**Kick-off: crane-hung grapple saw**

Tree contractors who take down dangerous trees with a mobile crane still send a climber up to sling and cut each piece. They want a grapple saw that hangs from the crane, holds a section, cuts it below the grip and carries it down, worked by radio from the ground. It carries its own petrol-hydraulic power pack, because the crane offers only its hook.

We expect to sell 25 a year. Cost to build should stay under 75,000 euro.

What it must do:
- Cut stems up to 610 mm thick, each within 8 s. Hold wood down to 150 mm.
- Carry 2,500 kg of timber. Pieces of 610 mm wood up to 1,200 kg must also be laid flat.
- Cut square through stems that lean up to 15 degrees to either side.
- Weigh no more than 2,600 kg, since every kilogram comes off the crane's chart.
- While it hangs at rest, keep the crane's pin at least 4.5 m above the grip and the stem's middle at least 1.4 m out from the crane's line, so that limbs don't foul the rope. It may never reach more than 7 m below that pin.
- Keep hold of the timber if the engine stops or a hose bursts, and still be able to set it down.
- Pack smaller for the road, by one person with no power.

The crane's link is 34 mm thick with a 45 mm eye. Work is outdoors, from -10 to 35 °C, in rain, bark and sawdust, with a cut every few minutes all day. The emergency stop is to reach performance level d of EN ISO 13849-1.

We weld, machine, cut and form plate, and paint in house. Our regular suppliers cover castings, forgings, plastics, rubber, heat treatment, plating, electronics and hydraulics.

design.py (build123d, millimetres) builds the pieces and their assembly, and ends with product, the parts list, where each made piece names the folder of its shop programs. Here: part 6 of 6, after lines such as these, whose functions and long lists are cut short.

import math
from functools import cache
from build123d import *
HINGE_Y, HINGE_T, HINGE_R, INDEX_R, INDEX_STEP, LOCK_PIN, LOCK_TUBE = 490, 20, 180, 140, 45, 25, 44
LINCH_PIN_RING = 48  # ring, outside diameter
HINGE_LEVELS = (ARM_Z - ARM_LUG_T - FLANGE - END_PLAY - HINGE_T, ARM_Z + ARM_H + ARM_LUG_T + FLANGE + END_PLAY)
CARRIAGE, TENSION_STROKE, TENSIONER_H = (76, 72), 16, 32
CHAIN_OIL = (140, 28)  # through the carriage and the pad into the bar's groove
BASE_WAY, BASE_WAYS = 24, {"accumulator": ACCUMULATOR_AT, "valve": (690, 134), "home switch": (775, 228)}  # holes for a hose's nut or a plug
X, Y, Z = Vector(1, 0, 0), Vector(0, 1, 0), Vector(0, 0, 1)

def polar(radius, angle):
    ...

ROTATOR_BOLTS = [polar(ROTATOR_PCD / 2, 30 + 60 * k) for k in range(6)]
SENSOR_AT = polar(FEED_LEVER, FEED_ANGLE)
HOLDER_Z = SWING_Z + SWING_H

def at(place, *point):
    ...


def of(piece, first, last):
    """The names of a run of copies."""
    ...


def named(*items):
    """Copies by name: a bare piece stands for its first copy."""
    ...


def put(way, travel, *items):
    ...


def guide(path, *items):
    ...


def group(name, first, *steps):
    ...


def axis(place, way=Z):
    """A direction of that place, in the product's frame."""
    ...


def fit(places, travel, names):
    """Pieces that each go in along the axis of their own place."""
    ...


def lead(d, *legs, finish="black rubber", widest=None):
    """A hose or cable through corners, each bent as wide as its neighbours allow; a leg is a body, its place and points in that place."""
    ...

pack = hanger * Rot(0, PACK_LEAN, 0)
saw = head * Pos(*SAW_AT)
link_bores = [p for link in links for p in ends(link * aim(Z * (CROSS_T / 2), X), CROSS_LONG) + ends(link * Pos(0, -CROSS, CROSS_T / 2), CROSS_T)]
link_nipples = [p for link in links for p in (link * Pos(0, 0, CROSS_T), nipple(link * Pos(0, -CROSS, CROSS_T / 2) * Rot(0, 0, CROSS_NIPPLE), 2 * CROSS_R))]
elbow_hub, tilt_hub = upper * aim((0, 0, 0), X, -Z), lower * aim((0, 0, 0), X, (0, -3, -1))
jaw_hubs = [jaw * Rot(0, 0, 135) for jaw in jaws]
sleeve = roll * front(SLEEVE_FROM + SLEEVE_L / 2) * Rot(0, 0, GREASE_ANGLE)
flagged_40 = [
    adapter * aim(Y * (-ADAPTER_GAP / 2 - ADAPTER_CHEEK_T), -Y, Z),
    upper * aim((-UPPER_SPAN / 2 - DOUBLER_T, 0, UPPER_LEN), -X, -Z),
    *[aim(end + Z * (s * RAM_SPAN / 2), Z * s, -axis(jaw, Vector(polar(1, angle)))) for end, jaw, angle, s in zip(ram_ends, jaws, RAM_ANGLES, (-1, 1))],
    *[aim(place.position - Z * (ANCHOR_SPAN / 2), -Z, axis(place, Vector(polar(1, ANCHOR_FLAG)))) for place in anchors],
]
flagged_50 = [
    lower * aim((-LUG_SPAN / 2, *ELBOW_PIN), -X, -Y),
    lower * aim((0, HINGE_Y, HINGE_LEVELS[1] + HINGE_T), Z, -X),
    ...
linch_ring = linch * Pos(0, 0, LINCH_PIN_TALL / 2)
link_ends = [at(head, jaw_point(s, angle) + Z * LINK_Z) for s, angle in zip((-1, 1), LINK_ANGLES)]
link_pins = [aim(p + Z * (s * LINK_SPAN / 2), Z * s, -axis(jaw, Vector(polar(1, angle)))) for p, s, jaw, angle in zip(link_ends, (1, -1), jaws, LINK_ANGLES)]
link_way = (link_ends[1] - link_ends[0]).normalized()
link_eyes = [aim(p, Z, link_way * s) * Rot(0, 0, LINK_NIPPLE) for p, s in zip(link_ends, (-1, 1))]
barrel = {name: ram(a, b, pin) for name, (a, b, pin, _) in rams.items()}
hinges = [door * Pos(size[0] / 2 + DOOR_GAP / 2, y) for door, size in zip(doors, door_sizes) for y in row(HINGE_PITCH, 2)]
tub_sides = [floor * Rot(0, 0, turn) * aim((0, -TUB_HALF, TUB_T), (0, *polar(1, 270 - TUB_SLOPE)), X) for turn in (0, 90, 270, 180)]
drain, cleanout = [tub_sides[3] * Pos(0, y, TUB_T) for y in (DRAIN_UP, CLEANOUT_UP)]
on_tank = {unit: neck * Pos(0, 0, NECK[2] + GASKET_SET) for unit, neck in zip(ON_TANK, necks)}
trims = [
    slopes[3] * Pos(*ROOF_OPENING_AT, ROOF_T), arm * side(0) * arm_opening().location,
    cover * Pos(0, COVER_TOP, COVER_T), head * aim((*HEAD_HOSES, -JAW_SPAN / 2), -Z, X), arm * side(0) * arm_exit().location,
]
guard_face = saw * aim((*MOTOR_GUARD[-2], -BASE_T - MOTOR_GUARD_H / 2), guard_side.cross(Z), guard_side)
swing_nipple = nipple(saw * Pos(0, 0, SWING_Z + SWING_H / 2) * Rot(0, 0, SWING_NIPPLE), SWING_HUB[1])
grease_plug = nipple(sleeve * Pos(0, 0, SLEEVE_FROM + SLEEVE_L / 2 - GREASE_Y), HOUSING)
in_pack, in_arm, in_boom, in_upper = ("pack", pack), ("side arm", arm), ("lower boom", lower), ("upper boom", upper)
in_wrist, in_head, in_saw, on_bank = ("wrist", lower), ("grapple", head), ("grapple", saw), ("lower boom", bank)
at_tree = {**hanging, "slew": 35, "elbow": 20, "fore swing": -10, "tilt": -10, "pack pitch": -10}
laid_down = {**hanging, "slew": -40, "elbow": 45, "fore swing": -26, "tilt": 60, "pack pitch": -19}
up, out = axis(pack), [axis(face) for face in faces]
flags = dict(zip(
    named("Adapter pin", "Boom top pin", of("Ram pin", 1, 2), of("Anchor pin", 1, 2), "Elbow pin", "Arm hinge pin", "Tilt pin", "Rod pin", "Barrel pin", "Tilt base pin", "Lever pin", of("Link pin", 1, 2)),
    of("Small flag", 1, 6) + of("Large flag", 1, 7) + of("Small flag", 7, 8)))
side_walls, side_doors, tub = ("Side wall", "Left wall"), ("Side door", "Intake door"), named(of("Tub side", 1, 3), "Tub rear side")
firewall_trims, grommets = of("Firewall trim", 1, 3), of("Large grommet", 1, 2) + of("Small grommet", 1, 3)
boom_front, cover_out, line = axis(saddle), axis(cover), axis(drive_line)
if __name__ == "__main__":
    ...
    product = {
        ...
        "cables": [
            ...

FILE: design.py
            lead(10, (*in_saw, (665, 130, 78), (610, 130, 78)), ("feed barrel", barrel["feed"], (25, 36, 0), (79, 36, 0))),
            lead(10, (*in_saw, (665, 158, 78), (560, 158, 80)), ("feed barrel", barrel["feed"], (125, 34, 48), (125, 34, 12.5))),
            *[lead(20, (*in_saw, (740, 165 + s, 0), (740, 165 + s, -64), (280, 165 + s, -64), (150, 35 + 0.65 * s, -106 - 0.8 * s), (46, 35 + 0.65 * s, -106 - 0.8 * s))) for s in (-20, 20)],  # saw motor, inside the hose guard
            lead(8, (*in_saw, *[(*BASE_WAYS["accumulator"], z) for z in (0, -42)], (540, 80, -42), (540, 136, -42), *[(*BASE_WAYS["valve"], z) for z in (-42, 0)])),  # accumulator, likewise
            lead(6, (*in_saw, (665, 162, 26), (495, 162, 26), (495, 192, 26))),  # oiler's drive
            lead(6, (*in_saw, (365, 215, 50), (335, 215, 50), (325, 160, 30), (270, 160, 25), (250, 160, 4), (-20, 160, 4), (-20, 115, 4), (CHAIN_OIL[0], 115, 4)), ("bar", saw, (*CHAIN_OIL, 6), (*CHAIN_OIL, HOLDER_Z - TENSIONER_H))),  # chain oil, with a loop for the bar's swing
            lead(8, (*in_saw, (665, 136, 28), (610, 140, 28), (290, 148, 25), (240, 148, 14), (100, 168, 14), (-10, 172, 14), (-10, 116, 14), (116, 116, 14)), ("bar", saw, (116, 8, 14), (116, 8, HOLDER_Z - TENSIONER_H))),  # tensioner, likewise; both end close to the hub
            lead(5, (*in_saw, (650, 243, 24), (650, 243, 55), (680, 243, 55), (680, 210, 55))),  # the grapple's angle sensor
            lead(6, (*in_saw, (*SENSOR_AT, -48), (*SENSOR_AT, -85), (60, 228, -85), (260, 228, -85), (300, 228, -50), *[(*BASE_WAYS["home switch"], z) for z in (-50, 90)], (BASE_WAYS["home switch"][0], 210, 90))),  # home switch
            lead(2, ("linch ring", linch_ring, (0, 6, 3 - LINCH_PIN_RING), (0, 70, -70)), (*in_boom, (-70, HINGE_Y + 60, HINGE_LEVELS[0] - 70), (-70, HINGE_Y + 60, HINGE_LEVELS[0])), finish="stainless steel"),  # lanyard
        ],
        "order": [
            *[group(f"pin {k}", pin, put(axis(place), 30, flags[pin])) for k, (pin, place) in enumerate(zip(flags, flagged_40 + flagged_50 + link_pins), 1)],
            *[group(f"link {k + 1}", f"Cross link-{k + 1}", *fit(link_bores[4 * k:], 60, of("Bush 40", 4 * k + 1, 4 * k + 4)), *fit(link_nipples[2 * k:], 30, of("Link nipple", 2 * k + 1, 2 * k + 2))) for k in (0, 1)],
            *[step for k, way in ((1, X), (2, -X)) for step in (
                group(f"adapter cheek {k}", f"Adapter cheek-{k}", put(Z.cross(way), 60, f"Adapter boss-{k}")),
                group(f"upper side {k}", f"Upper side-{k}", put(-way, 30, f"Upper ear-{k}"), put(way, 60, f"Top boss-{k}", f"Rod boss-{k}")),
                group(f"fin {k}", f"Boom fin-{k}", put(-way, 30, f"Head cheek-{k}", f"Foot plate-{k}"), put(way, 60, *[f"{name}-{k}" for name in ("Elbow boss", "Tilt boss", "Barrel boss", "Tilt base boss", "Cover bar")])),
                group(f"arm side {k}", f"Arm side-{k}", put(-way, 30, f"Arm ear-{k}"), put(way, 60, f"Hanger boss-{k}")),
                group(f"roof lug {k}", f"Roof lug-{k}", put(way.cross(Z), 60, f"Roof boss-{k}")),
                group(f"jaw pin {k}", f"Jaw pin-{k}", put(Z, 30, f"Jaw pin head-{k}")),
                group(f"wrist cheek {k}", f"Wrist cheek-{k}", put(way, 60, f"Lever boss-{k}")),
            )],
            group(
                "suspension", "Adapter top", put(-Y, 60, "@adapter cheek 1"), put(Y, 60, "@adapter cheek 2"),
                put(Z, 60, "Rotator housing", "Rotator shaft"),
                *[guide([Z * 57, Vector(place)], f"Rotator bolt-{k}") for k, place in enumerate(ROTATOR_BOLTS, 1)],
                *[guide([Z * -28, Vector(place) * -0.5, Z * -200], f"Rotator nut-{k}") for k, place in enumerate(ROTATOR_BOLTS, 1)],
                put(Z, 100, of("Top spacer", 1, 2)), put(Z, 100, "Top sleeve"), put(X, 230, "Top pin"), put(-X, 30, "Circlip 35"),
                put(-Z, 150, "@link 1"), put(-Y, 320, "@pin 1"), put(-Y, 40, "Flag screw-1")),
            group(
                "upper boom", "@upper side 1", put(X, 200, "Upper front web", "Upper back web", "Elbow hub"), put(X, 200, "Upper rib"), put(X, 200, "Rod bridge"),
                put(X, 100, "@upper side 2"), put(boom_front, 40, "Saddle"), put(-X, 70, "Bush 50-1"), put(X, 70, "Bush 50-2"), put(axis(elbow_hub, X), 50, "Hub nipple-1"),
                put(boom_front, 40, "Rest arm"), put(-boom_front, 200, of("Rest screw", 1, 2))),
            group(
                "side arm", "@arm side 1", put(X, 200, "Arm outer web", "Arm inner web"), put(X, 100, "@arm side 2"), put(Z, 40, "Arm top lug"), put(-Z, 500, "Arm bottom lug"),
                put(Z, 340, "Arm hub", "Lock tube"), put(-Z, 70, "Bush 50-3"), put(Z, 70, "Bush 50-4"), put(X, 60, "Hub nipple-2"), put(-Z, 30, "Rest buffer"), *fit(trims[1::3], 40, of("Arm trim", 1, 2)),
                put(-X, 30, "Name plate-1"), put(X, 30, "Name plate-2"), put(-X, 30, of("Name screw", 1, 12)[::2]), put(X, 30, of("Name screw", 1, 12)[1::2]),
                put(-Z, 150, "@link 2"), put(-X, 230, "Hanger pin"), put(X, 30, "Circlip 40-1")),
            group("valve cover", "Valve cover", put(cover_out, 40, "Boom trim")),

            group(
                "roof", "Roof crown", put(up, 40, "@roof lug 1"), put(up, 40, "@roof lug 2"),
                *[put(axis(pack, Vector(polar(1, turn))), 100, name) for turn, name in zip((45, 135, 225, 315), of("Roof rib", 1, 4))], put(-up, 60, "Roof rim"),
                *[put(axis(pack, Vector(polar(1, turn))), 400, name) for turn, name in zip((270, 0, 180, 90), named(of("Roof panel", 1, 3), "Roof rear panel"))], put(up, 100, "Roof loop"),
                put(axis(trims[0]), 150, "Roof trim")),
            group("front wall", "Front wall", put(-up, 30, of("Weld nut", 1, 5)), put(-out[0], 80, "Door stop-1"), put(out[0], 40, "Stow hook")),
            *[group(f"side wall {k}", side_walls[k - 1], put(-up, 30, of("Weld nut", 10 * k - 4, 10 * k)), put(-out[2 * k - 1], 80, f"Door stop-{k + 1}")) for k in (1, 2)],
            group("firewall", "Firewall", put(out[2], 30, of("Weld nut", 23, 24))),
            group("intake duct", "Intake duct", put(up, 30, "Duct top")),
            group("relay box", "Relay box", put(out[0], 70, "Relay board"), put(out[0], 70, of("Board screw", 1, 4)), put(out[0], 40, "Relay box lid"), put(out[0], 40, of("Lid screw", 1, 4))),
            group("rear wall", "Rear wall", put(-up, 30, of("Weld nut", 11, 15)), put(-out[2], 80, of("Weld nut", 21, 22))),
            group(
                "engine", "Engine", put(line, 80, "Coupling"), put(line, 150, "Bell housing"), put(line, 160, of("Bell screw", 1, 4)),
                put(line, 80, "Main pump"), put(line, 240, of("Pump screw", 1, 2)), put(up, 300, "Start relay"), put(up, 300, of("Unit screw", 9, 10))),
            group("exhaust", "Exhaust bellows", put(up, 40, "Exhaust pipe")),
            group("muffler", "Muffler", put(out[0], 40, "Exhaust clamp")),
            group(
                "shelf", "Shelf", put(up, 60, "Tray rim-1"), put(up, 60, "Tray rim-2", "Tray spigot", of("Tank pad", 1, 4)),
                put(up, 80, "Shelf trim", "Fuel tank", "Controller", "Radio receiver"), put(up, 40, "Fuel valve"), put(up, 340, of("Unit screw", 1, 8))),
            group("vent door", "Vent door", put(out[0], 60, "Latch body", "Latch spindle"), put(-out[0], 40, "Panel nut-1")),
            group(
                "pack", "Oil tub", *fit(tub_sides, 60, tub), put(axis(cleanout), 40, "Cleanout frame"), put(up, 240, of("Baffle", 1, 2)), put(up, 40, "Deck"),
                put(up, 40, of("Battery stop", 1, 2), of("Tank neck", 1, 4)), put(up, 40, "@firewall"), put(up, 40, "@intake duct"),
                *[put(way, 80, name) for way, name in zip(out, ("@front wall", "@side wall 1", "@rear wall", "@side wall 2"))], guide([out[3] * -100, up * 200], "Fuel neck"),
                *[put(axis(cleanout), 60, names) for names in ("Drain ring", "Drain plug", "Cleanout gasket", "Cleanout cover", of("Cleanout screw", 1, 16))],  # once the tank is washed out
                guide([out[2] * 40, up * 900], firewall_trims, grommets), guide([out[1] * 40, up * 800], "Duct seal"),
                put(out[3], 60, "Aerial"), put(-out[3], 60, "Panel nut-4"),
                put(out[2], 70, "Stop button"), guide([out[2] * -48, out[1] * 40, out[2] * -60, up * 500], "Master switch"), put(-out[2], 60, "Panel nut-2"), put(out[2], 60, "Panel nut-3"),
                put(out[0], 80, "@vent door"), guide([out[0] * -100, up * 600], "Latch tongue"), guide([out[0] * -100, up * 600], "Latch screw"),
                put(up, 900, of("Neck gasket", 1, 4)),
                put(up, 1100, "Oil cooler", "Backup pump", "Dump manifold", "Suction strainer", "Return filter", "Oil filler", "Battery", of("Engine mount", 1, 6)),
                put(up, 900, of("Deck screw", 1, 6), of("Neck screw", 1, 16)), put(up, 900, "Battery strap"), put(up, 900, of("Strap screw", 1, 2)),
                put(up, 900, "Post fuse", "Battery lug"), put(up, 900, of("Post screw", 1, 2)),
                put(up, 900, "@engine"), put(up, 900, of("Engine screw", 1, 6)), put(up, 900, "@shelf"), put(up, 900, of("Shelf screw", 1, 4)),
                put(up, 600, "Exhaust gasket"), guide([up * 5, out[0] * 130, up * 600], "@exhaust"), guide([up * 30, out[1] * 80, up * 600], of("Exhaust screw", 1, 2)),
                guide([out[0] * 20, up * 300], "@relay box"), guide([out[0] * 40, up * 300], of("Box screw", 1, 2)),
                put(out[1], 40, "Side door", "Side strip-1", "Short strip-1"), put(out[3], 40, "Intake door", "Side strip-2", "Short strip-2"),
                *fit(hinges, 30, [(f"Wall leaf-{k}", f"Door leaf-{k}") for k in range(1, 7)]),
                put(out[1], 30, of("Door screw", 1, 2), of("Strip screw", 1, 5)), put(out[3], 30, of("Door screw", 3, 4), of("Strip screw", 6, 10)),
                put(up, 60, "@roof"), put(up, 40, of("Roof screw", 1, 20)),
                put(out[2], 60, "@muffler"), put(out[2], 200, of("Muffler screw", 1, 2)), put(up, 200, "Heat shield"), put(up, 30, of("Shield screw", 1, 2))),

            group("timing link", "Timing link", put(Z, 50, of("Link bush", 1, 2)), *[put(axis(eye, X), 30, name) for eye, name in zip(link_eyes, of("Link nipple", 5, 6))]),
            group(
                "left jaw", "Jaw hub-1", put(Z, 300, "Jaw lever-2"), put(-Z, 340, "Jaw lever-1"), put(-Z, 200, "Jaw lever-4"), put(-Z, 200, "Jaw lever-3"), put(-Z, 100, "Tine-1"),
                put(-X, 400, "Left jaw web"), put(Z, 100, "Tine-2"), put(Z, 480, "Left jaw brace"), put(Z, 60, "Jaw post"),
                put(-Z, 70, "Bush 50-5"), put(Z, 70, "Bush 50-6"), put(axis(jaw_hubs[0], X), 60, "Hub nipple-4")),
            group(
                "right jaw", "Jaw hub-2", put(Z, 300, "Jaw lever-6"), put(-Z, 300, "Jaw lever-5"), put(-Z, 200, "Jaw lever-8"), put(-Z, 200, "Jaw lever-7"), put(-Z, 100, "Tine-3"),
                put(X, 400, "Right jaw web"), put(Z, 100, "Tine-4"), put(Z, 500, "Right jaw brace"),
                put(Z, 70, "Bush 50-7"), put(-Z, 70, "Bush 50-8"), put(axis(jaw_hubs[1], X), 60, "Hub nipple-5"),
                put(-link_way, 150, "@timing link"), {**guide([Z * -88, X * -200], "@pin 15"), "turn": {"at": tuple(link_ends[1]), "axis": tuple(Z), "angle": 180}}, guide([Z * -22, Y * 200], "Flag screw-15")),
            group("swing hub", "Swing hub", put(Z, 80, "Feed lever"), put(-Z, 60, "Swing bush-1"), put(Z, 60, "Swing bush-2"), put(axis(swing_nipple), 30, "Hub nipple-7")),
            group("bar holder", "Bar holder", put(-Z, 50, "Chain tensioner", "Bar carriage"), put(-Z, 50, of("Tensioner screw", 1, 4))),
            group("shot guard", "Shot guard", put(Z, 40, "Shot guard top"), put(-Z, 40, of("Guard foot", 1, 3))),
            group(
                "saw", "Saw base", put(Z, 40, of("Saw rib", 1, 2), "Saw end plate"), put(-Z, 40, "Motor guard"), put(axis(guard_face), 40, of("Guard tab", 1, 2)), put(-Y, 60, "Bar guard"), put(Y, 300, "Feed lug"),
                put(Z, 40, "Saw mount"), put(Z, 40, of("Saw spacer", 1, 4)),
                put(-Z, 280, "Saw post"), put(-Z, 200, of("Saw post screw", 1, 4)), put(-Z, 320, "Saw motor", "Saw motor shaft"), put(-Z, 200, of("Motor screw", 1, 2)), put(-Z, 200, "Home sensor"),
                put(-X, 800, "Feed barrel", "Feed rod"), put(Z, 60, "Feed pin-1"), put(-Z, 20, "Circlip 20-1"),
                {**put(Z, 150, "@swing hub"), "turn": {"at": tuple(saw.position), "axis": tuple(Z), "angle": 30}},
                put(Z, 40, "Shim"), put(Z, 40, "Circlip 100"), put(Z, 100, "Feed pin-2"), put(-Z, 20, "Circlip 20-2"),
                put(Z, 150, "@bar holder"), put(Z, 100, of("Holder screw", 1, 4), "Chain catcher"), put(Z, 100, "Catcher screw"), put(Z, 100, "Bar pad", "Sprocket"), put(Z, 100, "Sprocket washer"), put(Z, 100, "Sprocket screw"),
                put(Z, 220, "@shot guard"), put(Z, 220, "Head valve", "Accumulator"), put(Y, 120, "Chain oiler"), put(Z, 220, "Angle sensor-2"), put(Z, 220, of("Sensor screw", 3, 4)), put(-Z, 50, of("Base screw", 1, 9))),
            group("spindle", "Spindle", put(-Y, 80, "Spindle flange")),
            group(
                "grapple", "Frame floor", put(Z, 40, "Frame back", "Frame face", of("Plate boss", 3, 4)), put(-Y, 100, of("Ram lug", 1, 4)), put(Z, 40, "Frame top"), put(Z, 40, of("Plate boss", 5, 6)),
                put(Y, 40, "Drum"), put(Y, 40, "Drum disc"), put(-Z, 40, "Frame trim"), put(-Y, 40, of("Grip pad", 1, 2)), put(-Y, 80, of("Pad screw", 1, 4)),
                guide([Y * 10, X * 100, Y * 20, X * 60], "Grip accumulator"), guide([Y * 20, X * 200], of("Accumulator screw", 1, 4)),
                put(-X, 700, "Jaw barrel-1", "Jaw rod-1"), guide([Z * -140, X * 400], "@pin 5"), guide([Z * -40, X * 400], "Flag screw-5"),
                put(X, 700, "Jaw barrel-2", "Jaw rod-2"), guide([Z * -138, X * -135, Y * 300], "@pin 6"), guide([Z * -40, X * -160, Y * 300], "Flag screw-6"),
                put(link_way, 1100, "@right jaw"), put(Z, 580, "@jaw pin 2"), put(-Z, 30, "Circlip 50-2"), guide([Z * 108, (300, 180, 0)], "@pin 4"), guide([Z * 25, (300, 300, 0)], "Flag screw-4"),
                put(-X, 1000, "@left jaw"), put(Z, 580, "@jaw pin 1"), put(-Z, 30, "Circlip 50-1"), guide([Z * -108, (-300, 180, 0)], "@pin 3"), guide([Z * -25, (-300, 300, 0)], "Flag screw-3"),
                guide([Z * 90, (100, -250, 0)], "@pin 14"), guide([Z * 25, (100, -250, 0)], "Flag screw-14"),
                put(-Z, 60, "@saw"), put(-Z, 280, of("Saw screw", 1, 4)), put(-Z, 100, "Hose guard"), put(-Z, 100, of("Hose guard screw", 1, 4)),
                guide([Z * 8, Y * -200], "Saw bar", "Nose wheel"), {"put": named("Saw chain"), "in_place": "wound"}, guide([Z * 5, Y * -200], "Bar clamp"), guide([Z * 45, Y * -200], of("Bar screw", 1, 2)),
                put(Y, 40, "@spindle"), put(Y, 600, of("Spindle dowel", 1, 4)), put(Y, 600, of("Spindle screw", 1, 12)), put(Y, 600, "Spindle collar")),
            group("roll crank", "Roll crank", put(Y, 50, "Crank liner")),
            group("roll cylinder", ("Roll barrel", "Roll rod"), put(-Y, 40, "Liner-1"), put(Y, 40, "Liner-2"), put(-X, 40, "Roll valve"), put(-X, 90, of("Valve screw", 1, 4))),
            group(
                "head", "Roll housing", put(-Y, 120, "Housing disc-1"), put(Y, 80, "Housing disc-2"), put(Y, 460, "Spindle sleeve"), put(-Y, 340, "Wrist yoke"), put(Z, 100, "Lever bridge"),
                put(Z, 300, "@wrist cheek 1"), put(Z, 300, "@wrist cheek 2"), put(-Y, 200, "Wrist web"), put(X, 230, "Tilt hub"),
                put(-X, 100, "Wrist gusset-1"), put(X, 100, "Wrist gusset-2", "Front trunnion plate", "Trunnion plate"), put(X, 200, "Trunnion tie"),
                put(-X, 70, "Bush 60-1"), put(X, 70, "Bush 60-2"), put(axis(tilt_hub, X), 60, "Hub nipple-3"),
                put(Y, 120, "Spindle bush-1"), put(-Y, 160, "Spindle bush-2"), put(axis(sleeve, X), 130, "Hub nipple-6"), put(axis(grease_plug), 30, "Grease plug"),
                put(-Y, 600, "@grapple"), put(Y, 240, "Thrust ring"), guide([Y * 45, Z * -400], "@roll crank"), put(Y, 180, "End cap"), put(Y, 180, of("End screw", 1, 4)),
                put(X, 150, "@roll cylinder"), put(X, 60, of("Trunnion cap", 1, 2)), put(X, 90, of("Cap screw", 1, 4)), put(-Y, 120, "Fork pin"), put(Y, 30, "Circlip 40-3")),
            group("lock pin", "Lock pin", put(X, 90, "Lock handle")),

            {"put": named("Boom channel")}, put(Y, 40, of("Boom side", 1, 2)), put(Y, 220, of("Diaphragm", 1, 3)), put(Y, 100, "Boom rear wall"), put(Z, 40, "Boom cap"),
            put(-X, 150, "@fin 1"), put(X, 240, "Boom back plate", "Barrel bridge", "Tilt base bridge", of("Bank rail", 1, 2)), put(X, 150, "@fin 2"), put(-Y, 100, "Boom nose"),
            put(Y, 180, of("Hinge plate", 1, 2)), put(-Z, 40, "Plate boss-1"), put(Z, 40, "Plate boss-2"),
            put(Z, 200, "Angle sensor-1"), put(Z, 200, of("Sensor screw", 1, 2)),
            put(cover_out, 260, "Valve bank"), put(cover_out, 260, of("Bank screw", 1, 4)), put(Y, 300, "@side arm"), put(Z, 400, "@pin 8"), put(Z, 40, "Flag screw-8"), put(Z, 400, "@lock pin"), put(X, 80, "Linch pin", "Linch ring"),
            put(-Z, 200, "@head"), put(-X, 290, "@pin 9"), put(-X, 40, "Flag screw-9"), put(X, 30, "Tilt pin cap"), put(X, 40, "Tilt cap screw"),
            put(axis(barrel["tilt"]), 700, "Tilt barrel", "Tilt rod"), put(-X, 260, "@pin 12"), put(-X, 220, "@pin 13"), put(-X, 40, of("Flag screw", 12, 13)),
            put(cover_out, 40, "@valve cover"), put(cover_out, 40, of("Cover screw", 1, 4)),
            put(axis(barrel["elbow"], X), 200, "Elbow barrel", "Elbow rod"), put(-X, 290, "@pin 11"), put(-X, 40, "Flag screw-11"),
            put(axis(barrel["elbow"], X), 400, "@upper boom"), put(-X, 290, "@pin 7"), put(-X, 230, "@pin 10"), put(-X, 40, "Flag screw-7", "Flag screw-10"),
            put(Z, 150, "@suspension"), put(-X, 250, "@pin 2"), put(-X, 40, "Flag screw-2"),
            put(-Z, 150, "@pack"), put(Y, 270, "Roof pin"), put(-Y, 30, "Circlip 40-2"),
        ],
        "show": [
            {"move": {**at_tree, "roll": 15}, "seconds": 1.2},
            {"move": {**at_tree, "jaws": 95}, "seconds": 0.9},
            {"move": {**at_tree, "jaws": 95, "feed": 90, "chain": 3600}, "seconds": 1.3, "steady": True},
            {"move": {**at_tree, "jaws": 95}, "seconds": 0.5},
            {"move": {**laid_down, "jaws": 95}, "seconds": 1.6},
            {"move": laid_down, "seconds": 0.7},
        ],
        "stands": False,
        "mounted": named("Rotator housing"),  # it hangs from the crane's link by the top pin
        "carries": [{"on": of("Tine", 1, 4), "newtons": 24500}],
        "spec": {
            "grams": 2270000, "volts": 12,
            "flows": [{"of": "oil", "bar": 0.1, "in": tuple(at(on_tank["filter"], 0, 0, -150)), "out": tuple(at(on_tank["suction"], 0, 0, -180)), "bore": 40}],  # through the tank, past its baffle
        },
    }
